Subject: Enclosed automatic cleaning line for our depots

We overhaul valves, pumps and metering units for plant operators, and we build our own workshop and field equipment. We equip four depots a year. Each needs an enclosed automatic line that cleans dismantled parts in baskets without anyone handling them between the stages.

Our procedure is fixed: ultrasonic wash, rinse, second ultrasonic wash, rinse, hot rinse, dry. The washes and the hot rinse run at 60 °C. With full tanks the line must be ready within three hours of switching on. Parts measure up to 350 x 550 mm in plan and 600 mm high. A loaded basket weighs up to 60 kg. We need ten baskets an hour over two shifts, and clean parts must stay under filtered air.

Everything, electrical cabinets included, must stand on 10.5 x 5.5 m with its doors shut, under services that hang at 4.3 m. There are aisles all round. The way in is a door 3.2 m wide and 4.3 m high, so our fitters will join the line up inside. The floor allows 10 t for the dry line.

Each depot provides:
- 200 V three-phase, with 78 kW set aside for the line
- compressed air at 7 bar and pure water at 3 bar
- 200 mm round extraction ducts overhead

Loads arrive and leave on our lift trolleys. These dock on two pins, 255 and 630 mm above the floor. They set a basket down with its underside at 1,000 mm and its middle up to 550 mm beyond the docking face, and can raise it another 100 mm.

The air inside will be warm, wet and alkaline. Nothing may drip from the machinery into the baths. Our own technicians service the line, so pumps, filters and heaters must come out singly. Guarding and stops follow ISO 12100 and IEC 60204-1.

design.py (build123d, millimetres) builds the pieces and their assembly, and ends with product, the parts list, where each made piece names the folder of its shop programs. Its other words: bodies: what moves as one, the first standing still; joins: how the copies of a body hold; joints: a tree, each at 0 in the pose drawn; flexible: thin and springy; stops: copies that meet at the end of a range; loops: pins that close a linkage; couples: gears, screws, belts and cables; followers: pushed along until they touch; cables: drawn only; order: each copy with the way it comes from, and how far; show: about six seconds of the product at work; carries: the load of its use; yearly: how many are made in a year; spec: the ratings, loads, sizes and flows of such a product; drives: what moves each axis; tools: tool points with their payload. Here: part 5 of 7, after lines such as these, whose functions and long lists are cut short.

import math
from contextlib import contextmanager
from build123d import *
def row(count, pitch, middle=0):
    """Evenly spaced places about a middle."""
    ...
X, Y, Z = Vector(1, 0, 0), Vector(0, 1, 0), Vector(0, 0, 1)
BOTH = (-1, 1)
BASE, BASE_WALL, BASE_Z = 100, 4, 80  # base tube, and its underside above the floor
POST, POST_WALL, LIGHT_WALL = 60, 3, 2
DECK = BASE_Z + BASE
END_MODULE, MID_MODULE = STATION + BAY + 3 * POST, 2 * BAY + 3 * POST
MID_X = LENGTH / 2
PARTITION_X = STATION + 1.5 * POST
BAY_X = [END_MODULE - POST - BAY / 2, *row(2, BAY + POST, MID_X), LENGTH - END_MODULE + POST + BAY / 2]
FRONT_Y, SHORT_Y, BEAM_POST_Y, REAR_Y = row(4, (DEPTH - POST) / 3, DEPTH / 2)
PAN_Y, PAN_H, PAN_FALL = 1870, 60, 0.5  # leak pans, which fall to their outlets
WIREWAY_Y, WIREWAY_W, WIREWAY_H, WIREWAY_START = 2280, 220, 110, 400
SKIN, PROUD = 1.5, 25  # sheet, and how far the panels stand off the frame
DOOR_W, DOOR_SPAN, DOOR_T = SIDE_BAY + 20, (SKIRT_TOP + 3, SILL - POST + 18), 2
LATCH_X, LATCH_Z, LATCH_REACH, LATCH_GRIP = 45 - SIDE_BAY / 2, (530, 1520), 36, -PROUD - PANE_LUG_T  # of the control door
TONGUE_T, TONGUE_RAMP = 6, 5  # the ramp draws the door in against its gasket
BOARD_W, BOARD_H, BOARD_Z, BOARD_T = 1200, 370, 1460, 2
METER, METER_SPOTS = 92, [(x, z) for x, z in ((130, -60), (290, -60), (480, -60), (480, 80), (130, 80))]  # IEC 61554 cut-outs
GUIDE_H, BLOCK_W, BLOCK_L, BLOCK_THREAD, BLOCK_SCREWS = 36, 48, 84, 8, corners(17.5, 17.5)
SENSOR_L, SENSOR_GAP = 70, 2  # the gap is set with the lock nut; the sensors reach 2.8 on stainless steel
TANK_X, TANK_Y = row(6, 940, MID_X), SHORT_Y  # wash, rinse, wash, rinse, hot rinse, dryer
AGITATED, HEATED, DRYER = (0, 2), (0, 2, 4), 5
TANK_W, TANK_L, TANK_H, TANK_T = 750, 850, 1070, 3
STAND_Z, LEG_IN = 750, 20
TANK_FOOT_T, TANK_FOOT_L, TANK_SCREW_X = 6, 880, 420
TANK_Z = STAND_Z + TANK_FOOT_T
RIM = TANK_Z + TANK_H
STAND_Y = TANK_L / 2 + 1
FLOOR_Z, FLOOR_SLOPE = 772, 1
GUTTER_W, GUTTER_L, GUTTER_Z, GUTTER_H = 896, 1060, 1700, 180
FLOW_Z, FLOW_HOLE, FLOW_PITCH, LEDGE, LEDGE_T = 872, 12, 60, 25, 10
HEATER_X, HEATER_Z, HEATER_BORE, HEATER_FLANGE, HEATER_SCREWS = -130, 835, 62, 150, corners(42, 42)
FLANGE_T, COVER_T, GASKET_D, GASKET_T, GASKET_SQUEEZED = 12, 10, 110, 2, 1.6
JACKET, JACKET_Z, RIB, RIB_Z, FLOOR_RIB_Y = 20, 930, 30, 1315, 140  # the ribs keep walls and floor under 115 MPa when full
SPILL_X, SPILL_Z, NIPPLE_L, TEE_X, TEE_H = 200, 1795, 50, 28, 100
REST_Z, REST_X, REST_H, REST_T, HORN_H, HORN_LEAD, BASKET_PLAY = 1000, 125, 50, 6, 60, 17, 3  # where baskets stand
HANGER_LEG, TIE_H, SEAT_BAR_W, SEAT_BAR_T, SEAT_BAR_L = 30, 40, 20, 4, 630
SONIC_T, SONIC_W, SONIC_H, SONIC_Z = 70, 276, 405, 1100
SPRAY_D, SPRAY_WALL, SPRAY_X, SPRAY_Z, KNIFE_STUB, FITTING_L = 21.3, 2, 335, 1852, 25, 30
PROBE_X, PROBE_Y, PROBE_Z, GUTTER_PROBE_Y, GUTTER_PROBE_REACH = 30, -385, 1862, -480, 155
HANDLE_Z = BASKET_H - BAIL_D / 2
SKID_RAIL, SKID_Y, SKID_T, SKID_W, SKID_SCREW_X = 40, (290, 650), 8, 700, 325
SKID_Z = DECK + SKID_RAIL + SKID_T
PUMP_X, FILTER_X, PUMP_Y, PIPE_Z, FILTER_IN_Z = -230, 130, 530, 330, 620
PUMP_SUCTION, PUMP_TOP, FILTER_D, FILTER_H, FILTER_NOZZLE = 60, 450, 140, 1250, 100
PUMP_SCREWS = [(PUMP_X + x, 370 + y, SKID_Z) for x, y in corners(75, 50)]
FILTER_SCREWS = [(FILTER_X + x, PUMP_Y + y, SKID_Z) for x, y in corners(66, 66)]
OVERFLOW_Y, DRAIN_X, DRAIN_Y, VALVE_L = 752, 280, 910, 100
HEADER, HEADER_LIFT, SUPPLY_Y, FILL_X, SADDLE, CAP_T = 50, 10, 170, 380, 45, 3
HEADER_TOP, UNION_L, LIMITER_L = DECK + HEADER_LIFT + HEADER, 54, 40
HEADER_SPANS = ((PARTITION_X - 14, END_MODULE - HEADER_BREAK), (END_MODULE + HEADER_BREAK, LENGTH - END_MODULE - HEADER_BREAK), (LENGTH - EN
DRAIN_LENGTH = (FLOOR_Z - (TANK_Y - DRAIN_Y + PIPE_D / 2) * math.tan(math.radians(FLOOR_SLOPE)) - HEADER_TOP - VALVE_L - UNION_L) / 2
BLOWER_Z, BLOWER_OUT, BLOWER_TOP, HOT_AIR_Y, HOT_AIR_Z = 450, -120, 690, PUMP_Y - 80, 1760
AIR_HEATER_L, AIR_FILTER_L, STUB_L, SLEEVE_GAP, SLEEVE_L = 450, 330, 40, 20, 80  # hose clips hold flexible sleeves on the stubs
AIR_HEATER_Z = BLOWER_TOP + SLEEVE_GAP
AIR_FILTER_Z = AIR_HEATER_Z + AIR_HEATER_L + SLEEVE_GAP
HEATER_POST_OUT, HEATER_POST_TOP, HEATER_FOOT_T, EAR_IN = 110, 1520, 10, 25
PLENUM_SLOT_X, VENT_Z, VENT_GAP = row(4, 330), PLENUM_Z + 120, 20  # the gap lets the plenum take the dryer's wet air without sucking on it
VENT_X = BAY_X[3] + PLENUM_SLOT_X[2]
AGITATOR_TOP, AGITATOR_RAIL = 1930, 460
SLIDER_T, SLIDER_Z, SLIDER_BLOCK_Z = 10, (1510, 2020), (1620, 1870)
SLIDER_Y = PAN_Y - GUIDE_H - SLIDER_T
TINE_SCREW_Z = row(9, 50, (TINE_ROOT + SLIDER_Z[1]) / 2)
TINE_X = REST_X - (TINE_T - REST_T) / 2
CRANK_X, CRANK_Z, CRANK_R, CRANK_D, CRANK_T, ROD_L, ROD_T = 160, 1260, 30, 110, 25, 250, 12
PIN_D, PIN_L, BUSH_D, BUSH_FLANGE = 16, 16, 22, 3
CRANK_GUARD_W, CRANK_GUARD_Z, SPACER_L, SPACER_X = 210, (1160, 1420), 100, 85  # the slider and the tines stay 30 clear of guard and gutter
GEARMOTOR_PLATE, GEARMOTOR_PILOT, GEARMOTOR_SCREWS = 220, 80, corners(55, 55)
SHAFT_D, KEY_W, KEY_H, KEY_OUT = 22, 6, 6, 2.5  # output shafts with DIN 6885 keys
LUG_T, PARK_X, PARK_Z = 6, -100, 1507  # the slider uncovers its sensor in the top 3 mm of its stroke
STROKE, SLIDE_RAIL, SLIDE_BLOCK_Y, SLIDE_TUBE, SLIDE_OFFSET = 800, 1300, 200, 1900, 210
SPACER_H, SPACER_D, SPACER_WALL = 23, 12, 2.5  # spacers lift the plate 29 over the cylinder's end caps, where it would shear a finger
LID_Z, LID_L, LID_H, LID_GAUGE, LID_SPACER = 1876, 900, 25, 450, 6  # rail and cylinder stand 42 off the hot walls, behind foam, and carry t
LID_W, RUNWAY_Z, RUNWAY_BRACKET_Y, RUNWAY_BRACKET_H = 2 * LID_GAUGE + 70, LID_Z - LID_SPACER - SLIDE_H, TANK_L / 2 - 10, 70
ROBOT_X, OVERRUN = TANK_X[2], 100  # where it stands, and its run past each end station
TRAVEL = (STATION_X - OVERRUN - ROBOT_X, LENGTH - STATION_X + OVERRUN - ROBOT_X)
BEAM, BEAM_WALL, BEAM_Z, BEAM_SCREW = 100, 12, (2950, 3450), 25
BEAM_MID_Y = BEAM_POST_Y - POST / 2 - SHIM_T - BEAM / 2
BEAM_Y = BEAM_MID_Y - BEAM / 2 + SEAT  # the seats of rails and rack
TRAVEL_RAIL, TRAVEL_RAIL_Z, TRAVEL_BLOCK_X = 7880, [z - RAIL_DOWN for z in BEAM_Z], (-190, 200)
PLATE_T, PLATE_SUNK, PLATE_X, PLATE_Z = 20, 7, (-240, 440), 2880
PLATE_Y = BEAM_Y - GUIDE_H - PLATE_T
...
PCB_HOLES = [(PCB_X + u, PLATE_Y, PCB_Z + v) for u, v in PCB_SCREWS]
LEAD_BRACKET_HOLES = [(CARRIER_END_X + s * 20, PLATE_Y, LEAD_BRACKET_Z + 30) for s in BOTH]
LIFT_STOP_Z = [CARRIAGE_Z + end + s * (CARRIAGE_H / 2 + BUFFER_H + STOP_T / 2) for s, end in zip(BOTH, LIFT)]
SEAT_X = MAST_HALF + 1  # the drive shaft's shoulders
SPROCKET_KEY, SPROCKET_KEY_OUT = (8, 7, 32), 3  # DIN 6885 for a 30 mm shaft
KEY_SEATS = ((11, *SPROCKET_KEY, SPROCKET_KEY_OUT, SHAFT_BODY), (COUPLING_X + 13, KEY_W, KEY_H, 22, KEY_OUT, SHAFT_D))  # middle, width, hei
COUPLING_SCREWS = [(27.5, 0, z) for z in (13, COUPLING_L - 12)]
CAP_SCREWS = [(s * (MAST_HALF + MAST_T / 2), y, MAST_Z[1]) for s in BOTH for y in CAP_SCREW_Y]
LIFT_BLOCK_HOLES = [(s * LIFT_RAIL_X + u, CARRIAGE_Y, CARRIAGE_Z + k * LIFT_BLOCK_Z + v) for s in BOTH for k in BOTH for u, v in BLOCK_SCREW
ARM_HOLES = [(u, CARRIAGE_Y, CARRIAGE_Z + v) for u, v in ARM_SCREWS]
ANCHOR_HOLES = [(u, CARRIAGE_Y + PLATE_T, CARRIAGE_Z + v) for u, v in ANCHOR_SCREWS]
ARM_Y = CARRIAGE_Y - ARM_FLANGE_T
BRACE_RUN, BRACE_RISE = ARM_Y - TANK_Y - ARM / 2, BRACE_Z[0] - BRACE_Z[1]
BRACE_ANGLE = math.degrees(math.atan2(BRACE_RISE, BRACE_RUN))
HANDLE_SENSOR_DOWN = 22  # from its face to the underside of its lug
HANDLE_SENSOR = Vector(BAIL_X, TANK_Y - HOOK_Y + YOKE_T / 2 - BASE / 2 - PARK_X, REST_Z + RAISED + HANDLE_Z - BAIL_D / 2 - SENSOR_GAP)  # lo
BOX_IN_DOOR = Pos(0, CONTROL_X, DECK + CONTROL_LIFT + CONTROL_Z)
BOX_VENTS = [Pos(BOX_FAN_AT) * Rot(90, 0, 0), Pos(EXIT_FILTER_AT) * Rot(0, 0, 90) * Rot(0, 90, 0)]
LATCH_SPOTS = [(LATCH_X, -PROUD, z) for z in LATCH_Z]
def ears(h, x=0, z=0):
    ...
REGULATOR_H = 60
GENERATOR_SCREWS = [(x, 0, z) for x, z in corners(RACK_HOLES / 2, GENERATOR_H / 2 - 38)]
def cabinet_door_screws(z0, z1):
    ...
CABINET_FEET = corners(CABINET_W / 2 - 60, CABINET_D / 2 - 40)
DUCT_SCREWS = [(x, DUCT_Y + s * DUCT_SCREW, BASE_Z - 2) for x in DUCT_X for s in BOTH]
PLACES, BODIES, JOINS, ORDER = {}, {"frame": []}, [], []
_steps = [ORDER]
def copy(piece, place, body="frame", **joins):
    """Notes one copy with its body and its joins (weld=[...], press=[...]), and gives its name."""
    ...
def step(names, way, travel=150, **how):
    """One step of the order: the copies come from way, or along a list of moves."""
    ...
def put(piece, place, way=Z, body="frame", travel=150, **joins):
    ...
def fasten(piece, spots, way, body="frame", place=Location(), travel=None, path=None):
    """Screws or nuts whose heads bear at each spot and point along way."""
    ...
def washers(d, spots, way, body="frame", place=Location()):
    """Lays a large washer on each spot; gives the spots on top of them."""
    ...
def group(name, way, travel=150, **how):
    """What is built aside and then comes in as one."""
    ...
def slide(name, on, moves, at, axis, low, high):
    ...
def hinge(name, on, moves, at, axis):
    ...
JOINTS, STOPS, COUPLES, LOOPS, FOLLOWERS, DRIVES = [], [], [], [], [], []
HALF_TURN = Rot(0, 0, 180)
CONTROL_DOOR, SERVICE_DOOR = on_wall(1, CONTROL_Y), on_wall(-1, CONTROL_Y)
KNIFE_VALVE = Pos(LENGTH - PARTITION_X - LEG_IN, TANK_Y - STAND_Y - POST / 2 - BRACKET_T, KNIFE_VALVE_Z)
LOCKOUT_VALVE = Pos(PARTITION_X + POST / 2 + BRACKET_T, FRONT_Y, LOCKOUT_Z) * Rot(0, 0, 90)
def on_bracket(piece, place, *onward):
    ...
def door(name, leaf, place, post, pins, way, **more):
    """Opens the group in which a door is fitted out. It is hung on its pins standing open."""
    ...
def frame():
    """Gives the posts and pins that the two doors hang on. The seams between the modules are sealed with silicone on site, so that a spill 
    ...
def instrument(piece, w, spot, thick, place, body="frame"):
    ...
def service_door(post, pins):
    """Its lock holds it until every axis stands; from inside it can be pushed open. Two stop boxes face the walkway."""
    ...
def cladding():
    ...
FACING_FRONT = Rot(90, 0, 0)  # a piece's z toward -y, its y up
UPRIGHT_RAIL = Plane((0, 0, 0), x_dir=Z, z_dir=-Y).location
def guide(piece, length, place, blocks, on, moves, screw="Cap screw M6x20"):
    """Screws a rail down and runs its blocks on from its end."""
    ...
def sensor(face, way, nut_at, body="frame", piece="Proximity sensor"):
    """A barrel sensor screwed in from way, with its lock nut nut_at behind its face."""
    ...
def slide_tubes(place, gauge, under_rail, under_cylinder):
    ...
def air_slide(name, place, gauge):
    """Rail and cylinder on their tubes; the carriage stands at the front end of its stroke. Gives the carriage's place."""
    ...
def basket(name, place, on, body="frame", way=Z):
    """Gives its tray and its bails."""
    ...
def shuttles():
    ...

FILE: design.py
def agitator_drive(number, x):
    crank, rod, slider = (f"{part} {number}" for part in ("crank", "rod", "agitator"))
    guide("Agitator rail", AGITATOR_RAIL, Pos(x, PAN_Y, AGITATOR_RAIL_Z) * UPRIGHT_RAIL, [z - AGITATOR_RAIL_Z for z in SLIDER_BLOCK_Z], "frame", slider)
    sensor((x + PARK_X, SLIDER_Y + SLIDER_T + SENSOR_GAP, PARK_Z), Y, GUIDE_H + SLIDER_T + LUG_T - SENSOR_GAP)
    put("Slider", Pos(x, 0, 0), -Y, slider)
    fasten("Cap screw M6x16", SLIDER_BLOCK_HOLES, -Y, slider, Pos(x, 0, 0), 120)
    flange = Pos(x + CRANK_X, PAN_Y + 2 * SLIDER_T, CRANK_Z) * FACING_FRONT
    unit = [copy("Gearmotor", flange), copy("Gearmotor shaft", flange, crank)]
    step(unit, Y, 80)
    fasten("Cap screw M8x25", [(u, v, SLIDER_T) for u, v in GEARMOTOR_SCREWS], Z, place=flange, travel=150)
    disc = Pos(x + CRANK_X, SLIDER_Y + CRANK_T, CRANK_Z) * FACING_FRONT
    put("Crank", disc, -Y, crank)
    fasten("Set screw M8x40", [(0, -SHAFT_D / 2 - KEY_OUT - 40, CRANK_T / 2)], -Y, crank, disc)
    pins = [(x + CRANK_X, SLIDER_Y, z) for z in (CRANK_Z + CRANK_R, SLIDER_PIN_Z)]
    with group(rod, -Y):
        link = put("Connecting rod", Pos(x + CRANK_X, SLIDER_Y - 0.5 - BUSH_FLANGE, SLIDER_PIN_Z - ROD_L / 2) * FACING_FRONT, body=rod)
        step([copy("Rod bush", Pos(Vector(pin) - Y * 0.5) * FACING_FRONT, rod, press=[link]) for pin in pins], Y, 20)
    for pin, body in zip(pins, (crank, slider)):
        fasten("Shoulder screw", [pin], -Y, body, travel=40)
    fasten("Thin nut M12", [Vector(pins[1]) + Y * SLIDER_T], Y, slider)
    fasten("Guard spacer", [(s * SPACER_X, 0, SLIDER_T) for s in BOTH], Z, place=flange, path=[-Y * 120, *from_above(x)])
    put("Crank guard", flange * Pos(0, 0, SLIDER_T + SPACER_L + 2), -Z, travel=300)
    fasten("Button screw M6x12", [(s * SPACER_X, 0, SLIDER_T + SPACER_L + 2) for s in BOTH], Z, place=flange)
    JOINTS.extend([hinge(crank, "frame", crank, disc.position, Y), hinge(rod, crank, rod, pins[0], Y), slide(slider, "frame", slider, pins[1], Z, -2 * CRANK_R, 0)])
    LOOPS.append({"between": [rod, slider], "at": list(pins[1]), "axis": list(Y)})
    DRIVES.append({"joint": crank, "by": unit, "rated": 110, "peak": 200, "speed": 180, "brake": True})


SLOPED_FLOOR = Pos(0, 0, FLOOR_Z) * Rot(FLOOR_SLOPE, 0, 0)
DRYER_DRAIN = SLOPED_FLOOR * Pos(DRAIN_X, DRAIN_Y - TANK_Y, 0) * Rot(180, 0, 0)


def shell(place, kind):
    """Walls, floor, ribs and feet of a tank or of the dryer."""
    front = put(f"{kind} front", place)
    rear = put(f"{kind} rear", place * HALF_TURN, weld=[front])
    floor = put(f"{kind} floor", place * SLOPED_FLOOR, -Z, weld=[front, rear])
    for s, wall in zip(BOTH, (front, rear)):
        put("Tank foot", place * Pos(0, s * STAND_Y, STAND_Z), -Z, weld=[wall])
        put("Cross rib", place * Pos(0, s * (WALL_Y + RIB / 2), RIB_Z), Y * s, weld=[wall])
        put("Side rib", place * Pos(-s * (WALL_X + RIB / 2), 0, RIB_Z) * Rot(0, 0, 90), X * -s, weld=[wall])
    return front, rear, floor


def jackets(place, front, rear):
    for piece, quarter, out in (("Side jacket", 90, WALL_X), ("Front jacket", 0, WALL_Y)):
        for turn, wall in ((0, front), (180, rear)):
            face = place * Rot(0, 0, turn + quarter) * Pos(0, -out, 0)
            step([copy(piece, face * Pos(0, 0, z), glue=[wall]) for z in (JACKET_Z, RIB_Z + RIB / 2)], -Plane(face).y_dir)


def basket_guides(place, bars, body="frame", piece="Basket guide"):
    for turn, bar in zip((180, 0), bars):
        put(piece, place * Rot(0, 0, turn), body=body, weld=[bar])


def tank(number, x):
    """Builds a wet tank and sets it on its stand; gives its walls, what its four unions are welded to, and what a basket stands on."""
    place = Pos(x, TANK_Y, 0)
    port = place * Pos(HEATER_X, -WALL_Y, HEATER_Z) * FACING_FRONT
    with group(f"tank {number + 1}", Z, 1200):
        front, rear, floor = shell(place, "Tank")
        step([copy("Cross rib", place * SLOPED_FLOOR * Pos(0, s * FLOOR_RIB_Y, -RIB / 2), weld=[floor]) for s in BOTH], -Z)
        put("Baffle", place * SLOPED_FLOOR * Pos(FILTER_X, 0, TANK_T), weld=[floor])
        ledges = [put("Ledge", place * Pos(s * (TANK_W - LEDGE) / 2, 0, FLOW_Z - LEDGE_T / 2), weld=[wall]) for s, wall in zip(BOTH, (rear, front))]
        put("Heater flange", port, -Y, weld=[front])
        gutter = put("Gutter", place, weld=[front, rear])
        put("Baffle", Pos(x + PUMP_X, OVERFLOW_Y, GUTTER_Z + 2), weld=[gutter])
        stub = put("Spill stub", Pos(x + SPILL_X, OVERFLOW_Y, GUTTER_Z), weld=[gutter])
        step([copy("Hose nipple", place * Pos(s * SPRAY_X, -GUTTER_L / 2, SPRAY_Z) * FACING_FRONT, weld=[gutter]) for s in BOTH], -Y)
        rests = [put("Flow plate", place * Pos(0, 0, FLOW_Z), travel=1000, rests=ledges)]
        if number not in AGITATED:
            for s in BOTH:
                put("Spray bar", place * Pos(s * SPRAY_X, 0, SPRAY_Z) * Rot(0, 90 + 60 * s, 0), weld=[gutter])
            with group(f"rest frame {number + 1}", Z, 950):
                hangers = [put("Rest hanger", place * Pos(-REST_X, 0, 0), rests=[front, rear])]
                ties = [put("Rest tie", place * Pos(0, y, REST_Z - REST_H / 2), X, weld=hangers) for y in row(2, TANK_L - HANGER_LEG - 6)]
                hangers.append(put("Rest hanger", place * Pos(REST_X, 0, 0), X, weld=ties, rests=[front, rear]))
                basket_guides(place, hangers)
                rests = [put("Seat bar", place * Pos(s * REST_X, 0, REST_Z - SEAT_BAR_T / 2), weld=[hanger]) for s, hanger in zip(BOTH, hangers)]
        put("Probe bracket", place * Pos(0, 0, PROBE_Z), weld=[gutter])
        put("Heater gasket", port * Pos(0, 0, FLANGE_T), -Y)
        put("Heater" if number in HEATED else "Blank flange", port * Pos(0, 0, FLANGE_T + GASKET_SQUEEZED), -Y, travel=760)
        fasten("Cap screw M8x20", [(u, v, FLANGE_T + GASKET_SQUEEZED + COVER_T) for u, v in HEATER_SCREWS], Z, place=port)
    fasten("Cap screw M6x12", [(s * TANK_SCREW_X, k * STAND_Y, TANK_Z) for s in BOTH for k in BOTH], Z, place=place)
    return front, rear, (floor, floor, gutter, stub), rests


def from_above(x):
    """The way in through the nearest opening of the roof."""
    return [Z * 1800, X * min((bay - x for bay in BAY_X), key=abs)]


def skid(x):
    put("Skid", Pos(x, 0, 0), from_above(x))
    fasten("Cap screw M6x16", [(x + s * SKID_SCREW_X, y, SKID_Z) for s in BOTH for y in SKID_Y], Z)


def on_skid(piece, x, screws, *aside):
    name = put(piece, Pos(x, 0, 0), from_above(x))
    fasten("Cap screw M8x20", [(x + u, y, z + 10) for u, y, z in screws], Z, path=[*aside, *from_above(x)])
    return name


def headers():
    """Gives the three lengths of the supply header and those of the drain header, which unions join over the module joints."""
    names, crosses = [], [PARTITION_X, *row(2, MID_MODULE + BASE, MID_X), *[MID_X + x for x in MID_CROSSES]]
    for kind, y in (("supply", SUPPLY_Y), ("drain", DRAIN_Y)):
        lengths, caps, z = [], [], HEADER_TOP - HEADER / 2
        for module, (piece, (x0, x1)) in enumerate(zip((f"Load {kind} header", f"{kind.title()} header", f"Unload {kind} header"), HEADER_SPANS)):
            saddles = [x for x in sorted(crosses) if x0 < x < x1]
            aside = [X * 60] * (module == 0) + [Y * 300] * (y == DRAIN_Y)
            with group(piece, [Z * 100, *aside, Z * 1700, -X * (x1 + 200)]):
                lengths.append(put(piece, Pos((x0 + x1) / 2, y, z)))
                caps.append([put("Port cap" if module else "Blind cap", Pos(x0 - CAP_T, y, z), -X, weld=lengths[-1:]), put("Port cap", Pos(x1, y, z), X, weld=lengths[-1:])])
                if x1 == HEADER_SPANS[-1][1]:
                    put("Hose tail", Pos(x1 + CAP_T, y, z) * Rot(0, 90, 0), X, weld=caps[-1][1:])
                step([copy("Saddle", Pos(x, y, DECK), weld=lengths[-1:]) for x in saddles], -Z)
            fasten("Cap screw M6x16", [(x, y + s * SADDLE, DECK + HEADER_LIFT) for x in saddles for s in BOTH], Z, path=[Z * 60, X * 150])
        step([copy("Union", Pos(x1 + CAP_T, y, z) * Rot(0, 90, 0), weld=[left[1], right[0]]) for (_, x1), left, right in zip(HEADER_SPANS, caps, caps[1:])], [Z * 80, X * 200])
        names.append(lengths)
    return names


def plumbing(x, supplies, drains):
    """The gutter is pumped through the filter back to the floor inlet, and what the fill adds spills to the drain. Pump and filter come out at their unions.

    Gives the four unions under the tank. The two tanks that stand over a module joint are parted there and shipped loose, with their skids.
    """
    place = Pos(x, 0, 0)
    supply, drain = (next(name for name, (_, end) in zip(lengths, HEADER_SPANS) if x + SPILL_X < end) for lengths in (supplies, drains))
    spill = put("Overflow pipe", place, [Z * 10, -Y * 200, Z * 600], weld=[drain])
    with group(f"drain at {x:.0f}", Z, 600):
        low = put("Drain pipe", Pos(x + DRAIN_X, DRAIN_Y, HEADER_TOP), weld=[drain])
        valve = put("Valve", Pos(x + DRAIN_X, DRAIN_Y, HEADER_TOP + DRAIN_LENGTH) * Rot(0, 0, 90), weld=[low])
        high = put("Drain pipe", Pos(x + DRAIN_X, DRAIN_Y, HEADER_TOP + DRAIN_LENGTH + VALVE_L), weld=[valve])
    skid(x)
    pump, housing = on_skid("Pump", x, PUMP_SCREWS), on_skid("Filter", x, FILTER_SCREWS)
    valve = put("Valve", Plane((x + FILTER_X, PUMP_Y + FILTER_NOZZLE, PIPE_Z), x_dir=Z, z_dir=Y).location, from_above(x), weld=[housing])
    inlet = put("Return pipe", place, [Y * 150, Z * 200], weld=[valve])
    suction = put("Suction pipe", place, [Y * 10, -X * 130, Z * 600], weld=[pump])
    put("Delivery pipe", place, from_above(x), weld=[pump, housing])
    valve = put("Valve", Pos(x + FILL_X, SUPPLY_Y, HEADER_TOP), from_above(x), weld=[supply])
    limiter = put("Flow limiter", Pos(x + FILL_X, SUPPLY_Y, HEADER_TOP + VALVE_L), weld=[valve])
    put("Hose tee", Pos(x + FILL_X, SUPPLY_Y, HEADER_TOP + VALVE_L + LIMITER_L), weld=[limiter])
    ends = {high: (DRAIN_X, DRAIN_Y, HEADER_TOP + 2 * DRAIN_LENGTH + VALVE_L), inlet: RETURN_PATH[-1], suction: SUCTION_PATH[0], spill: SPILL_PATH[0]}
    unions = [copy("Union", place * Pos(end), weld=[pipe]) for pipe, end in ends.items()]
    step(unions, Z)
    return unions


def duct_sleeve(middle, way, ends):
    """A wrap-round sleeve over the gap between two stubs."""
    name = copy("Duct sleeve", Plane(middle, z_dir=way).location, clamp=ends)
    _steps[-1].append({"put": [name], "in_place": "opened"})


def hot_air(x):
    """Blower, heater and filter each come out on their own screws; gives the filter and the return duct."""
    skid(x)
    blower = on_skid("Blower", x, PUMP_SCREWS, Z * 25, -Y * 40)
    duct = put("Return air duct", Pos(x, 0, 0), [X * 300, Y * 300])
    duct_sleeve(Vector(RETURN_AIR_PATH[-1]) + X * x - Y * SLEEVE_GAP / 2, Y, [blower, duct])
    with group("heater stand", Z):
        foot = put("Heater foot", Pos(x, 0, 0))
        put("Heater post", Pos(x + BLOWER_OUT + HEATER_POST_OUT + POST / 2, HOT_AIR_Y, (SKID_Z + HEATER_FOOT_T + HEATER_POST_TOP) / 2), weld=[foot])
    fasten("Cap screw M8x20", [(x + u, y, z + HEATER_FOOT_T) for u, y, z in FILTER_SCREWS], Z)
    below = blower
    for piece, z, length in (("Air heater", AIR_HEATER_Z, AIR_HEATER_L), ("Hot air filter", AIR_FILTER_Z, AIR_FILTER_L)):
        place = Pos(x + BLOWER_OUT, HOT_AIR_Y, z)
        unit = put(piece, place, -Y)
        fasten("Button screw M6x12", duct_ears(length), -X, place=place)
        duct_sleeve(place.position - Z * SLEEVE_GAP / 2, Z, [below, unit])
        below = unit
    return below, duct


def dryer(x, housing, duct):
    place, runway = Pos(x, TANK_Y, 0), Pos(x, TANK_Y + STROKE / 2, RUNWAY_Z) * HALF_TURN
    with group("dryer", Z, 1200):
        front, rear, floor = shell(place, "Dryer")
        put("Drip hood", place * SLOPED_FLOOR * Pos(PUMP_X, 0, TANK_T), weld=[floor])
        put("Hose nipple", place * DRYER_DRAIN, -Z, weld=[floor])
        basket_guides(place, [put("Basket rest", place * Pos(s * REST_X, 0, 0), travel=950, weld=[front, rear]) for s in BOTH])
        for s in BOTH:
            sockets = [put("Knife socket", place * Pos(s * SPRAY_X, y, RIM), weld=[wall]) for y, wall in ((-TANK_L / 2, front), (TANK_L / 2 - TANK_T, rear))]
            knife = put("Air knife", place * Pos(s * SPRAY_X, -KNIFE_STUB / 2, RIM) * Rot(0, 90 + 60 * s, 0), -Y, travel=900, weld=sockets)
            put("Air fitting", place * Pos(s * SPRAY_X, -TANK_L / 2 - KNIFE_STUB, RIM) * FACING_FRONT, -Y, weld=[knife])
        brackets = []
        for side, wall in ((place * HALF_TURN, rear), (place, front)):
            brackets.append([copy("Runway bracket", side * Pos(0, s * RUNWAY_BRACKET_Y, 0), weld=[wall]) for s in BOTH])
            step(brackets[-1], Plane(side).x_dir)
            put("Rim jacket", side * Rot(0, 0, 90) * Pos(0, -WALL_X, GUTTER_Z), Plane(side).x_dir, glue=[wall])
        slide_tubes(runway, LID_GAUGE, *brackets)
        put("Lid seal", place, glue=[front, rear])
    fasten("Cap screw M6x12", [(s * TANK_SCREW_X, k * STAND_Y, TANK_Z) for s in BOTH for k in BOTH], Z, place=place)
    JOINS.append([duct, floor, "weld"])
    inlet = put("Hot air duct", Pos(x, 0, 0), X, weld=[front])
    duct_sleeve(Vector(HOT_AIR_PATH[0]) + X * x - Z * SLEEVE_GAP / 2, Z, [housing, inlet])
    put("Vent pipe", Pos(VENT_X, TANK_Y + WALL_Y, VENT_Z), [Y * 10, Z * 300, -Y * 2600], weld=[rear])
    on_bracket("Knife valve", KNIFE_VALVE, -X * 120, -Y * 900)
    lid = air_slide("lid", runway, LID_GAUGE)
    fasten("Lid spacer", slide_screws(LID_GAUGE, 0), Z, "lid", lid)
    put("Dryer lid", lid * Pos(0, 0, LID_SPACER), body="lid")
    fasten("Cap screw M6x16", slide_screws(LID_GAUGE, LID_SPACER + 3), Z, "lid", lid)
    return front, rear


def wet_section():
    supply, drain = headers()
    unions = [plumbing(x, supply, drain) for x in TANK_X[:DRYER]]
    housing, duct = hot_air(TANK_X[DRYER])
    for number in AGITATED:
        agitator_drive(number + 1, TANK_X[number])
    stations = []
    for number, x in enumerate(TANK_X[:DRYER]):
        stations.append(tank(number, x))
        JOINS.extend([union, port, "weld"] for union, port in zip(unions[number], stations[-1][2]))
    stations.append(dryer(TANK_X[DRYER], housing, duct))
    for number, (x, (front, rear, *inside)) in enumerate(zip(TANK_X, stations)):
        place = Pos(x, TANK_Y, 0)
        jackets(place, front, rear)
        if number == DRYER:
            break
        put("Gutter probe", place * Pos(0, GUTTER_PROBE_Y, PROBE_Z + 6), travel=200)
        for s, piece in zip(BOTH, ("Level probe", "Temperature probe")[:1 + (number in HEATED)]):
            put(piece, place * Pos(s * PROBE_X, PROBE_Y, PROBE_Z + 6), [Z * 420, X * s * 200])
        rests = inside[-1]
        if number in AGITATED:
            body = f"agitator {number + 1}"
            step([copy("Transducer", place * Rot(0, 0, turn) * Pos(TANK_W / 2, y, 0), rests=[rests[0]]) for turn in (0, 180) for y in row(3, SONIC_W + 2)], Z, 800)
            for s in BOTH:
                with group(f"tine {number + 1} {s}", [Z * 1000, -Y * 100]):
                    tine = put("Tine", place * Pos(s * TINE_X, 0, 0), body=body)
                    put("Basket guide", place * Rot(0, 0, 90 - 90 * s), body=body, weld=[tine])
            fasten("Cap screw M6x25", [(x + s * TINE_X, SLIDER_Y + SLIDER_T, z) for s in BOTH for z in TINE_SCREW_Z], Y, body, travel=120)
        if number in (1, 3):
            basket(number + 1, place * Pos(0, 0, REST_Z), rests)


def buffer_stop(seat, way, toward, body):
    """A stop block screwed to a face that looks along way, with its buffer."""
    place = Plane(seat, x_dir=toward, z_dir=way).location
    with group(f"stop {len(PLACES.get('Buffer', []))}", way):
        put("Stop block", place, body=body)
        name, = fasten("Buffer", [(STOP_T / 2, 0, GUIDE_H + PLATE_T / 2)], X, body, place)
    fasten("Cap screw M6x70", [(0, s * STOP_SCREW, STOP_OUT) for s in BOTH], Z, body, place)
    return name


def end_stop(x, toward):
    """Gives its shock absorber."""
    place, axis = Plane((x, BEAM_Y, BEAM_Z[1]), x_dir=toward, z_dir=-Y).location, GUIDE_H + PLATE_T / 2
    with group(f"end stop at {x:.0f}", -Y):
        put("End stop", place)
        name, = fasten("Shock absorber", [(END_STOP / 2 + ABSORBER_OUT, 0, axis)], X, place=place, travel=ABSORBER_L)
        fasten("Absorber nut", [(-END_STOP / 2, 0, axis)], -X, place=place, travel=50)
    fasten("Cap screw M8x80", [(u, v, END_STOP_OUT) for u, v in END_STOP_SCREWS], Z, place=place)
    return name


def runway():
    """Beams, rails, rack and stops of the travel axis; gives the rack and the shock absorbers."""
    for upper, level in enumerate(("Lower", "Upper")):
        step([copy("Beam shim", Pos(x, BEAM_POST_Y - POST / 2, BEAM_Z[upper])) for x in BEAM_POST_X], -Y)
        for (x0, x1), module in zip(MODULE_SPANS, ("load", "middle", "unload")):
            put(f"{level} {module} beam", Pos((x0 + x1) / 2, BEAM_MID_Y, BEAM_Z[upper]), -Y)
        spots = [Vector(x, BEAM_POST_Y + POST / 2, BEAM_Z[upper] + s * BEAM_SCREW) for x in BEAM_POST_X for s in BOTH]
        fasten("Cap screw M10x80", washers(10, spots, Y), Y, travel=400)
    for z in TRAVEL_RAIL_Z:  # rails and rack come in lengths that are butted at the module joints; each is drawn as one
        guide("Travel rail", TRAVEL_RAIL, Pos(MID_X, BEAM_Y, z) * FACING_FRONT, [ROBOT_X + x - MID_X for x in TRAVEL_BLOCK_X], "frame", "mast")
    rack = put("Rack", Pos(0, BEAM_Y, 0), -Y)
    fasten("Cap screw M6x25", [(x, BEAM_Y - RACK_W + 7, z) for x, z in RACK_SCREWS], -Y, travel=80)
    step([copy("Dog", Pos(x, BEAM_Y, DOG_Z)) for x in DOG_X], -Y)
    fasten("Cap screw M6x20", [(x + s * DOG_L / 4, BEAM_Y - DOG_H + DOG_SUNK, DOG_Z) for x in DOG_X for s in BOTH], -Y)
    for x in BAY_X:
        place = Pos(x, BEAM_POST_Y - POST / 2, 0)
        put("Splash wall", place, -Y)
        fasten("Button screw M5x16", washers(5, SPLASH_SCREWS, -Y, place=place), -Y, place=place)
    under, top = row(2, BEAM, BEAM_Z[0])
    step([copy("Trough", Pos(x, BEAM_MID_Y, top)) for x in TROUGH_X], Z)
    fasten("Button screw M5x10", [(x, BEAM_MID_Y, top + SKIN) for x in TROUGH_SCREWS], Z)
    for x in GLIDE_X:
        with group(f"glide trough at {x:.0f}", -Y):
            trough = put("Glide trough", Pos(x, BEAM_MID_Y, GLIDE_Z))
            step([copy("Glide stand", Pos(x + u, BEAM_MID_Y, top), weld=[trough]) for u in GLIDE_STANDS], -Z)
    fasten("Button screw M5x10", [(x, BEAM_MID_Y + y, top + 3) for x, y in GLIDE_SCREWS], Z)
    for x in CAM_X:
        place = Pos(x, BEAM_MID_Y, BEAM_Z[1] + BEAM / 2)
        put("Zone cam", place, -Y)
        fasten("Button screw M5x10", [(u, 0, 3) for u in CAM_HOLES], Z, place=place)
    for x in [sum(span) / 2 + u for span in MODULE_SPANS for u in DRIP_X]:
        place = Pos(x, BEAM_MID_Y, under - SPACER_H - SKIN)
        fasten("Spacer", [(u, 0, SKIN + SPACER_H / 2) for u in DRIP_HOLES], -Z, place=place)
        put("Drip tray", place * Pos(0, -DRIP_OUT, 0), -Z)
        fasten("Cap screw M6x35", [(u, 0, 0) for u in DRIP_HOLES], -Z, place=place)
    return rack, [end_stop(x, X * -s) for s, x in zip(BOTH, TRAVEL_STOP_X)]


def servo_drive(axis, flange, motor_seat, output_body, ratio):
    """A reducer with its servo; the rotor follows the output."""
    seat, rotor = flange * motor_seat.location, f"{axis.lower()} rotor"
    output, hub = copy(f"{axis} output", flange, output_body), copy(f"{axis} input", seat, rotor)
    step([copy(f"{axis} reducer", flange, "mast"), output, hub], -Plane(flange).z_dir)
    motor = [copy(f"{axis} servo", seat, "mast"), copy(f"{axis} rotor", seat, rotor, clamp=[hub])]
    step(motor, -Plane(seat).z_dir, 60)
    fasten("Cap screw M6x20", [(u, v, -8) for u, v in SERVO_SCREWS], -Z, "mast", seat)
    JOINTS.append(hinge(rotor, "mast", rotor, seat.position, Plane(seat).z_dir))
    COUPLES.append({"follows": rotor, "drive": output_body, "ratio": ratio, "between": [hub, output], "unit": True})
    return motor


def shaft_axis(at, x=0):
    """A place on a cross shaft of the mast: z along the shaft, keys toward the rear."""
    return Plane((ROBOT_X + x, *at), x_dir=Y, z_dir=X).location


def chain_wheels():
    """The drive shaft and both idlers; gives their sprockets."""
    with group("drive shaft", Y):
        shaft = put("Drive shaft", shaft_axis(DRIVE_AT), body="sprocket")
        keys = [(piece, shaft_axis(DRIVE_AT, z) * Pos(d / 2 + out - height, 0, 0)) for piece, (z, _, height, _, out, d) in zip(("Sprocket key", "Coupling key"), KEY_SEATS)]
        put(*keys[0], Y, "sprocket", 20)
        wheels = [put("Drive sprocket", shaft_axis(DRIVE_AT), X, "sprocket", 200)]
        fasten("Set screw M6x10", [(SHAFT_BODY / 2 + SPROCKET_KEY_OUT + 10, 0, 20)], X, "sprocket", shaft_axis(DRIVE_AT))
        for s in BOTH:
            seat = shaft_axis(DRIVE_AT, s * (SEAT_X + BEARING_W / 2) - BEARING_W / 2)
            step([copy("Shaft bearing inner", seat, "sprocket", press=[shaft]), copy("Shaft bearing outer", seat, "mast")], X * s, 70)
    for name, at in (("idler", IDLER_AT), ("tensioner", TENSIONER_AT)):
        seat = shaft_axis(at, -BEARING_W / 2)
        with group(name, Y):
            with group(f"{name} wheel", X):
                wheels.append(put("Idler sprocket", shaft_axis(at), body=name))
                step([copy("Idler bearing inner", seat, "mast"), copy("Idler bearing outer", seat, name, press=[wheels[-1]])], X, 20)
                put("Retaining ring", shaft_axis(at, BEARING_W / 2), X, name, 20, snap=[wheels[-1]])
            put("Idler axle", shaft_axis(at), -X, "mast")
            put("Axle sleeve", shaft_axis(at, BEARING_W / 2), X, "mast")
        JOINTS.append(hinge(name, "mast", name, (ROBOT_X, *at), X))
    JOINTS.append(hinge("sprocket", "mast", "sprocket", (ROBOT_X, *DRIVE_AT), X))
    return wheels, keys[1]

def mast():
    here = Pos(ROBOT_X, 0, 0)
    put("Guide plate", here, body="mast")
    sensor((ROBOT_X + SLACK_X, CHAIN_Y + CHAIN_T / 2 + SENSOR_GAP, SLACK_Z), Y, GUIDE_Y + MAST_T - CHAIN_Y - CHAIN_T / 2 - SENSOR_GAP, "mast")
    for s in BOTH:
        guide("Lift rail", LIFT_RAIL, here * Pos(s * LIFT_RAIL_X, GUIDE_Y, LIFT_RAIL_Z) * UPRIGHT_RAIL, row(2, 2 * LIFT_BLOCK_Z, CARRIAGE_Z - LIFT_RAIL_Z), "mast", "carriage", "Cap screw M6x25")
    buffers = [[buffer_stop((ROBOT_X + s * LIFT_RAIL_X, GUIDE_Y, z), -Y, Z * -k, "mast") for s in BOTH][0] for k, z in zip(BOTH, LIFT_STOP_Z)]
    wheels, key = chain_wheels()
    for s in BOTH:
        x = MAST_HALF if s > 0 else -MAST_SIDE
        side = put("Mast partition" if s > 0 else "Mast side", here * Pos(x, 0, 0), X * s, "mast")
        put("Mast bush", shaft_axis(MAST_LEAD_AT, x), X * s, "mast", 30, press=[side])
        fasten("Cap screw M6x30", [(s * MAST_SIDE, GUIDE_Y + MAST_T / 2, z) for z in SIDE_SCREW_Z], X * s, "mast", here)
        over_slot = washers(8, [(s * MAST_SIDE, *TENSIONER_AT)], X * s, "mast", here)
        fasten("Cap screw M8x30", [(s * MAST_SIDE, *IDLER_AT), *over_slot], X * s, "mast", here)
        seat = Plane((ROBOT_X + s * MAST_HALF, *DRIVE_AT), x_dir=Y, z_dir=X * s).location
        with group(f"housing {s}", X * s):
            housing = put("Bearing housing", seat, body="mast")
            if s > 0:
                put("Lip seal", seat * Pos(0, 0, MAST_T + HOUSING_T - 4 - SEAL_W), -X, "mast", 40, press=[housing])
        fasten("Cap screw M6x25", [(u, v, MAST_T + HOUSING_T) for u, v in HOUSING_SCREWS], Z, "mast", seat)
    with group("chain clamp", -Y):
        clamp = put("Chain clamp", here, body="carriage")
        put("Chain comb", here, -Y, "carriage", 30, weld=[clamp])
    chain = copy("Chain", here, "mast")
    _steps[-1].append({"put": [chain], "in_place": "opened"})
    for z in LIFT_SENSOR_Z:
        face = LIFT_RAIL_X + BLOCK_W / 2 + SENSOR_GAP
        sensor((ROBOT_X + face, CHAIN_Y, z), X, MAST_SIDE - face, "mast")
    put(*key, Y, "sprocket", 20)
    put("Coupling", shaft_axis(DRIVE_AT, COUPLING_X), X, "sprocket")
    flange = Plane((ROBOT_X + MOUNT_X + MAST_T, *DRIVE_AT), x_dir=Y, z_dir=-X).location
    with group("lift drive", X):
        put("Reducer mount", here, body="mast")
        lift_motor = servo_drive("Lift", flange, ANGLE_INPUT, "sprocket", LIFT_RATIO)
        fasten("Cap screw M6x25", [(u, v, MAST_T) for u, v in REDUCER_SCREWS], Z, "mast", flange)
    fasten("Set screw M6x12", [(SHAFT_D / 2 + KEY_OUT + 12, 0, z) for _, _, z in COUPLING_SCREWS], X, "sprocket", shaft_axis(DRIVE_AT, COUPLING_X))
    flange = Plane((ROBOT_X + PINION_X, PLATE_Y, PINION_Z), x_dir=Z, z_dir=Y).location
    with group("travel drive", Y):
        plate = put("Travel plate", here, body="mast")
        travel_motor = servo_drive("Travel", flange, STRAIGHT_INPUT, "pinion", TRAVEL_RATIO)
        fasten("Cap screw M6x30", [(u, v, PLATE_T) for u, v in REDUCER_SCREWS], Z, "mast", flange)
        wheel = flange * Pos(0, 0, BEAM_Y - PLATE_Y - RACK_W - PINION_HUB)
        pinion = put("Pinion", wheel, Y, "pinion")
        fasten("Set screw M6x10", [(SHAFT_D / 2 + KEY_OUT + 10, 0, PINION_HUB / 2 + 0.5)], X, "pinion", wheel)
        face = BEAM_Y - DOG_H - SENSOR_GAP
        for x in TRAVEL_SENSOR_X:
            sensor((ROBOT_X + x, face, DOG_Z), -Y, face - PLATE_Y, "mast")
        sensor((ROBOT_X + ZONE_X, face, ZONE_Z), -Y, face - PLATE_Y, "mast", "Zone switch")
        put("Lead bush", here * Pos(LEAD_X, PLATE_Y + PLATE_T, LEAD_Z) * FACING_FRONT, -Y, "mast", 30, press=[plate])
        put("Lead bracket", here, Y, "mast")
        fasten("Cap screw M6x16", [Vector(spot) + Y * (PLATE_T + 3) for spot in LEAD_BRACKET_HOLES], Y, "mast", here)
        fasten("Standoff", PCB_HOLES, -Y, "mast", here)
        put("Terminal board", here * Pos(PCB_X, PLATE_Y - STANDOFF, PCB_Z) * FACING_FRONT, -Y, "mast")
        fasten("Cap screw M3x8", [Vector(spot) - Y * (STANDOFF + PCB_T) for spot in PCB_HOLES], -Y, "mast", here)
    fasten("Cap screw M8x35", [Vector(spot) + Y * PLATE_T for spot in MAST_HOLES + MOUNT_HOLES], Y, "mast", here)
    put("Mast cover", here, Y, "mast")
    fasten("Button screw M5x10", [(s * (MAST_HALF + MAST_T / 2), PLATE_Y + SKIN, z) for s in BOTH for z in COVER_SCREW_Z], Y, "mast", here)
    put("Mast cap", here, Z, "mast")
    fasten("Button screw M5x10", [Vector(spot) + Z * SKIN for spot in CAP_SCREWS], Z, "mast", here)
    JOINTS.append(hinge("pinion", "mast", "pinion", flange.position, Y))
    COUPLES.extend({"follows": name, "drive": "sprocket", "between": [idler, wheels[0]], "belt": chain} for name, idler in zip(("idler", "tensioner"), wheels[1:]))
    return plate, pinion, wheels[0], chain, buffers, travel_motor, lift_motor


def robot():
    here = Pos(ROBOT_X, 0, 0)
    rack, travel_buffers = runway()
    with group("mast", [-Y * 50, X * 1100, -Y * 700, Z * 1900]):
        plate, pinion, sprocket, chain, lift_buffers, travel_motor, lift_motor = mast()
    fasten("Cap screw M6x20", [Vector(spot) + Y * PLATE_SUNK for spot in TRAVEL_BLOCK_HOLES], -Y, "mast", here)
    with group("motor cover", -Y, 320):
        cover = put("Motor cover", here, body="mast")
        put("Grommet", here * Pos(*COVER_HOLE, PLATE_Z), -Z, "mast", 20, snap=[cover])
    for z, way in ((PLATE_Z - SKIN, -Z), (MAST_Z[1] + SKIN, Z)):
        fasten("Button screw M5x10", [(x, PLATE_Y + PLATE_T / 2, z) for x in COVER_SCREW_X], way, "mast", here)
    anchor = put("Chain anchor", here, -Y, "carriage")
    carriage = put("Carriage plate", here, -Y, "carriage")
    fasten("Cap screw M6x20", [Vector(spot) + Y * PLATE_SUNK for spot in LIFT_BLOCK_HOLES], -Y, "carriage", here)
    fasten("Cap screw M6x45", [Vector(spot) - Y * (PLATE_T - PLATE_SUNK) for spot in ANCHOR_HOLES], -Y, "carriage", here)
    with group("arm", -Y):
        flange = put("Arm flange", here, body="carriage")
        arm = put("Arm", here, -Y, "carriage", weld=[flange])
        put("Arm brace", here * Pos(0, ARM_Y - BRACE_RUN / 2, sum(BRACE_Z) / 2) * Rot(BRACE_ANGLE, 0, 0), X, "carriage", weld=[flange, arm])
        spreader = put("Spreader", here * Pos(0, TANK_Y, SPREADER_Z), -Z, "carriage", weld=[arm])
        yokes = [put("Hook yoke", here * Pos(0, TANK_Y + s * HOOK_Y, 0), Y * s, "carriage", 40, weld=[spreader]) for s in BOTH]
        put("Sensor lug", here * Plane(HANDLE_SENSOR + Y * PARK_X - Z * HANDLE_SENSOR_DOWN, x_dir=-Y, z_dir=-X).location, Y, "carriage", 40, weld=yokes[:1])
        sensor(HANDLE_SENSOR + X * ROBOT_X, -Z, HANDLE_SENSOR_DOWN, "carriage")
    fasten("Cap screw M8x25", [Vector(spot) - Y * ARM_FLANGE_T for spot in ARM_HOLES], -Y, "carriage", here)
    floor, bails = basket("in the hooks", here * Pos(0, TANK_Y, REST_Z + RAISED), [], "basket", [Z * 30, X * 60, -Y * 400])
    JOINTS.append({**slide("basket", "carriage", "basket", (ROBOT_X, TANK_Y, REST_Z + RAISED + HANDLE_Z), Z, 0, -LIFT[0] - RAISED), "lifts_off": True})
    STOPS.append({"joint": "basket", "at": 0, "between": [bails[0], yokes[0]]})
    FOLLOWERS.append({"joint": "basket", "between": [floor, f"Tine-{len(PLACES['Tine'])}"], "toward": -1})

    JOINTS[:0] = [slide("travel", "frame", "mast", (ROBOT_X, BEAM_Y, sum(TRAVEL_RAIL_Z) / 2), X, *TRAVEL), slide("lift", "mast", "carriage", (ROBOT_X, CHAIN_Y, CARRIAGE_Z), Z, *LIFT)]
    for joint, ends, hits, buffers in (("travel", TRAVEL, plate, travel_buffers), ("lift", LIFT, carriage, lift_buffers)):
        STOPS.extend({"joint": joint, "at": end, "between": [hits, buffer]} for end, buffer in zip(ends, buffers))
    # rack and pinion are bought as a set and mesh in the open, where the rack's shoulder and the reducer's pilot put them; both are drawn to the pitch line, without teeth
    COUPLES[:0] = [{"follows": "pinion", "drive": "travel", "ratio": math.degrees(2 / PINION_D), "between": [pinion, rack], "unit": True},
                   {"follows": "sprocket", "drive": "lift", "ratio": -math.degrees(1 / SPROCKET_R), "between": [sprocket, anchor], "belt": chain}]
    # 750 W servos: 2.39 N m rated, 7.1 peak, 3000 rpm; the gearing passes 90 % (travel) and 85 % (lift). The lift's drive limits its torque to the coupling's 120 N m.
    DRIVES[:0] = [{"joint": "travel", "by": travel_motor, "rated": 1070, "peak": 3200, "speed": 600, "brake": True},
                  {"joint": "lift", "by": lift_motor, "rated": 2000, "peak": 2360, "speed": 300, "brake": True}]


CONTROL = CONTROL_DOOR * BOX_IN_DOOR
CABINET = Pos(CABINET_X, CABINET_Y, 0)


def clinch_nuts(spots, way, place, sheet):
    seats = [place * Plane(spot, z_dir=way).location for spot in spots]
    step([copy("Clinch nut", seat, press=[sheet]) for seat in seats], Plane(seats[0]).z_dir, 30)


def control_box():
    plate = CONTROL * Pos(0, -2, 0)
    with group("control box", -X, 300):
        put("Control box", CONTROL)
        instrument("Exit filter", BOX_FAN, (0, 0, 0), 2, CONTROL * BOX_VENTS[1])
        put("Entry frame", CONTROL * Pos(ENTRY_AT), -Y)
        fasten("Button screw M5x10", [Vector(spot) - X * 2 for spot in ears(ENTRY_H)], -X, place=CONTROL * Pos(ENTRY_AT))
        with group("backplate", -X, 300):
            put("Backplate", plate)
            for piece, (_, h, _, places) in SWITCHGEAR.items():
                step([copy(piece, plate * Pos(x, -BACKPLATE_T, z)) for x, z in places], -X)
                fasten("Button screw M5x6", [Vector(spot) - Y * (BACKPLATE_T + 3) for x, z in places for spot in ears(h, x, z)], -Y, place=plate)
        instrument("Box fan", BOX_FAN, (0, 0, 0), 2, CONTROL * BOX_VENTS[0])
        fasten("Cable gland", GLANDS, -Z, place=CONTROL)
        fasten("Gland nut", [Vector(spot) + Z * 2 for spot in GLANDS], Z, place=CONTROL)
    fasten("Button screw M6x12", [(x, -BACKPLATE_T, z) for x, z in BACKPLATE_SCREWS], -Y, place=plate)


def control_door(post, pins):
    name = "control door"
    latches = [f"door latch {n}" for n in (1, 2)]
    seats = [CONTROL_DOOR * Pos(spot) * FACING_FRONT for spot in LATCH_SPOTS]
    with door(name, "Control door", CONTROL_DOOR, post, pins, -X, after=dict.fromkeys(latches, 90)) as sheet:
        put("Door gasket", CONTROL * Pos(0, DOOR_FACE + DOOR_T, 0), X, name, glue=[sheet])
        instrument("Isolator handle", ISOLATOR, ISOLATOR_AT, DOOR_T, CONTROL, name)
        fasten("Button screw M6x12", [DOOR_EARTH], -Y, name, CONTROL)
        fasten("Nut M6", [Vector(DOOR_EARTH) + Y * DOOR_T], Y, name, CONTROL)
        for latch, spot, seat in zip(latches, LATCH_SPOTS, seats):
            unit = [copy("Latch body", seat, name), copy("Latch spindle", seat, latch)]
            step(unit, -X, 60)
            fasten("Button nut", [Vector(spot) + Y * DOOR_T], Y, name, CONTROL_DOOR)
            STOPS.extend({"joint": latch, "at": end, "between": unit[::-1]} for end in (0, 90))
            JOINTS.append({**hinge(latch, name, latch, seat.position, X), "range": [0, 90], "holds_by": unit})
    for latch, seat in zip(latches, seats):
        put("Latch cam", seat, X, latch, 300)
        fasten("Button screw M5x10", [(0, 0, LATCH_GRIP - TONGUE_T)], -Z, latch, seat, 300)


def air_panel():
    on_bracket("Lockout valve", LOCKOUT_VALVE, -Y * 150)
    face = Pos(AIR_X, AIR_Y - BACKPLATE_T, 0)
    step([copy("Regulator", face * Pos(x, 0, REGULATOR_Z)) for x in REGULATOR_X] + [copy("Valve manifold", face * Pos(0, 0, MANIFOLD_Z))], -Y)
    spots = [spot for x in REGULATOR_X for spot in instrument_ears(REGULATOR_H, (x, 0, REGULATOR_Z))] + ears(MANIFOLD[1], 0, MANIFOLD_Z)
    fasten("Button screw M5x6", [Vector(spot) - Y * 3 for spot in spots], -Y, place=face)


def cabinet():
    middle = CABINET * Pos(0, CABINET_D / 2, 0)
    with group("cabinet", X):
        floor = put("Cabinet floor", middle * Pos(0, 0, CABINET_Z - 8))
        sides = [put("Cabinet side", middle * Rot(0, 0, turn), weld=[floor]) for turn in (0, 180)]
        doors = [spot for span in DOOR_Z for spot in cabinet_door_screws(*span)]
        racks = [(x, 0, z + v) for z in GENERATOR_Z for x, _, v in GENERATOR_SCREWS]
        for s, side in zip(BOTH, sides):
            clinch_nuts([(x, 2, z) for x, _, z in doors + racks if x * s > 0], Y, CABINET, side)
            clinch_nuts([(x, CABINET_D - 2, z) for x, _, z in doors if x * s > 0], -Y, CABINET, side)
        for z in GENERATOR_Z:
            put("Generator shelf", CABINET * Pos(0, 0, z + 4 - GENERATOR_H / 2), weld=sides)
        fasten("Button screw M6x12", [CABINET_EARTH], Z, place=middle * Pos(0, 0, CABINET_Z - 8))
        put("Cabinet roof", middle * Pos(0, 0, CABINET_TOP), weld=sides)
        fasten("Nut M12", [(x, y, CABINET_Z - 8) for x, y in CABINET_FEET], -Z, place=middle)
        step([copy("Cabinet foot", middle * Pos(x, y, 0)) for x, y in CABINET_FEET], -Z, 50)
        for piece, z in zip(("Wash generator", "Fine wash generator"), GENERATOR_Z):
            put(piece, CABINET * Pos(0, 0, z), -Y, travel=460)
            fasten("Button screw M5x10", [Vector(spot) - Y * 4 for spot in GENERATOR_SCREWS], -Y, place=CABINET * Pos(0, 0, z))
        put("Lower cabinet door", CABINET, -Y)
        with group("upper cabinet door", -Y):
            put("Upper cabinet door", CABINET)
            for piece, w, _, z in CABINET_METERS:
                instrument(piece, w, (-60, -2, z), 2, CABINET)
        put("Cabinet back", CABINET * Pos(0, CABINET_D + 2, 0), Y)
        for y, way in ((-2, -Y), (CABINET_D + 2, Y)):
            fasten("Button screw M5x10", [(x, y, z) for x, _, z in doors], way, place=CABINET)
    put("Cable duct", Pos(0, 0, 0), -Z, travel=20)
    fasten("Button screw M5x10", DUCT_SCREWS, -Z)


DOOR_POSTS = frame()
wet_section()
shuttles()
air_panel()
robot()
control_box()
cladding()
control_door(*DOOR_POSTS[0])
service_door(*DOOR_POSTS[1])
cabinet()


# ================================================================ Cables, air tubes and hoses

CABLES, LANES, WIREWAY_LANES = [], [], []
POWER, EARTH, SIGNAL, SERVO_LEAD, AIR, WATER = "black rubber", "#8ab82a plastic", "grey plastic", "#e07018 plastic", "#2a6ad0 plastic", "#e4e6e0 plastic"
CROSS_Z, RISE_Y = DECK + WIREWAY_H + 35, BEAM_POST_Y + 50  # leads cross under the tanks, and rise behind the beam posts
ENTRY = (CONTROL * Pos(ENTRY_AT)).position


def laid(d, body, *route):
    """A stretch of cable that is fixed to one body: straight runs, with bends of four diameters."""
    stops = [Vector(stop) for stop in route]
    runs = [b - a for a, b in zip(stops, stops[1:])]
    ways = [run.normalized() for run in runs]
    room = [run.length * (0.95 if i in (0, len(runs) - 1) else 0.49) for i, run in enumerate(runs)]
    through = [(stops[0], ways[0])]
    for i, corner in enumerate(stops[1:-1]):
        reach = min(4 * d, room[i], room[i + 1])
        through += [(corner - ways[i] * reach, ways[i]), (corner + ways[i + 1] * reach, ways[i + 1])]
    return [[body, list(at), list(way)] for at, way in [*through, (stops[-1], ways[-1])]]


def cable(d, finish, *stretches):
    CABLES.append({"d": d, "finish": finish, "through": [point for stretch in stretches for point in stretch]})


def lead(d, finish, *route, body="frame"):
    cable(d, finish, laid(d, body, *route))


def link(d, finish, a, b, y, place=Location()):
    """From one unit's terminal straight out to the plane at y, across, and in to the next."""
    lead(d, finish, *[(place * Pos(spot)).position for spot in (a, Vector(a) + Y * (y - Vector(a).Y), Vector(b) + Y * (y - Vector(b).Y), b)])


def from_terminals(y):
    """The next free way from the terminal rail out through the entry frame, as far as y."""
    n = len(LANES)
    LANES.append(n)
    _, h, depth, [(_, v)] = SWITCHGEAR["Terminal rail"]
    start = (CONTROL * Pos(row(50, 16)[-1 - n], -depth / 2, v - h / 2)).position
    x, z = row(5, 22, ENTRY.X)[n % 5], row(10, 22, ENTRY.Z)[n // 5]
    return [start, (x, start.Y, z), (x, y, z)]


def along_wireway(x, rise=CROSS_Z):
    """From the terminal rail along the wireway to x, and up out of it."""
    n = len(WIREWAY_LANES)
    WIREWAY_LANES.append(n)
    y, z = row(10, 20, WIREWAY_Y)[n % 10], DECK + 12 + 20 * (n // 10)
    return [*from_terminals(y), (2 * WIREWAY_START, y, z), (x, y, z), (x, y, rise)]


def supply_cables():
    def face(piece, n=0):
        _, _, depth, places = SWITCHGEAR[piece]
        return places[n][0], -2 - BACKPLATE_T - depth, places[n][1]

    w, _, _, [(u, v)] = SWITCHGEAR["Main breaker"]
    floor = 15 - CONTROL.position.Z
    for (x, y, z), rise in zip(GLANDS, (v + 50, v - 50)):
        lead(30, POWER, *[(CONTROL * Pos(spot)).position for spot in ((x - 700, y, floor), (x, y, floor), (x, y, z + 100), (-465, y, z + 260), (-465, y, rise - 120), (u - w / 2, y, rise))])
    clear = 14 - CONTROL_D
    live = [("Main breaker", 0), ("Safety contactor", 0), ("Safety contactor", 1)]
    for a, b in zip(live, live[1:]):
        link(16, POWER, face(*a), face(*b), clear, CONTROL)
    for n in (0, 1):
        link(16, POWER, face(*live[-1]), face("Branch breakers", n), clear, CONTROL)
    for piece, d in (("Servo drive", 5), ("Inverter", 5), ("Heater relay", 7)):
        for n, (x, _) in enumerate(SWITCHGEAR[piece][3]):
            link(d, POWER, face("Branch breakers", x > 0), face(piece, n), clear, CONTROL)
            link(d, POWER, face(piece, n), face("Terminal rail"), clear, CONTROL)
    link(7, POWER, face("Servo drive", 1), face("Braking resistor"), clear, CONTROL)
    for a, b in (("Branch breakers", "Terminal rail"), ("Main breaker", "Auxiliary breakers"), ("Auxiliary breakers", "Power supply"), ("Auxiliary breakers", "Terminal rail"), ("Power supply", "Circuit protectors")):
        link(7, POWER, face(a), face(b), clear, CONTROL)
    x, y, z = GLANDS[1]
    rail = Vector(face("Terminal rail")) - X * 300
    lead(10, EARTH, *[(CONTROL * Pos(spot)).position for spot in ((x, y, z), (x, y, z + 150), (rail.X, y, rail.Z), rail)])
    link(10, EARTH, face("Terminal rail"), (CONTROL_POST_X, -5 - BACKPLATE_T, EARTH_Z), -110, CONTROL)
    rail, screw = Vector(face("Terminal rail")) + X * 380, Vector(DOOR_EARTH) + Y * 12
    x, y, z = screw.X - EARTH_LOOP_W, EARTH_LOOP_Y, screw.Z - EARTH_LOOP_DROP
    down, up = (rail, (rail.X, y, rail.Z), (x, y, screw.Z), (x, y, z), (x + EARTH_LOOP_W / 2, y, z)), ((screw.X, y, z + EARTH_LOOP_W / 2), (screw.X, y, screw.Z), screw)
    cable(5, EARTH, *[laid(5, body, *[(CONTROL * Pos(spot)).position for spot in spots]) for body, spots in (("frame", down), ("control door", up))])
    commands = {"Circuit protectors": ("Safety relay", "PLC", "Terminal rail"), "Safety relay": ("Safety contactor", "Servo drive", "PLC", "Terminal rail"), "PLC": ("Servo drive", "Braking resistor", "Inverter", "Terminal rail"), "Terminal rail": ("Heater relay",)}
    for a, b, n in [(a, b, n) for a, units in commands.items() for b in units for n in range(len(SWITCHGEAR[b][3]))]:
        link(5, SIGNAL, face(a), face(b, n), clear, CONTROL)
    rail, fan = Vector(face("Terminal rail")) + X * BOX_FAN_AT[0], Vector(BOX_FAN_AT) + Z * 62 - Y * 70
    lead(5, SIGNAL, *[(CONTROL * Pos(spot)).position for spot in (rail, (fan.X, fan.Y, rail.Z), fan)])


def to_controller(number, y, z, *route):
    """A Pt100's lead, along the front of the tanks and down to a temperature controller."""
    u, v = METER_SPOTS[number]
    x, back = BAY_X[2] + u, BOARD_Z + v + 20
    lead(5, SIGNAL, *route, (x, y, z), (x, 110, z), (x, 110, back), (x, 44.5, back))
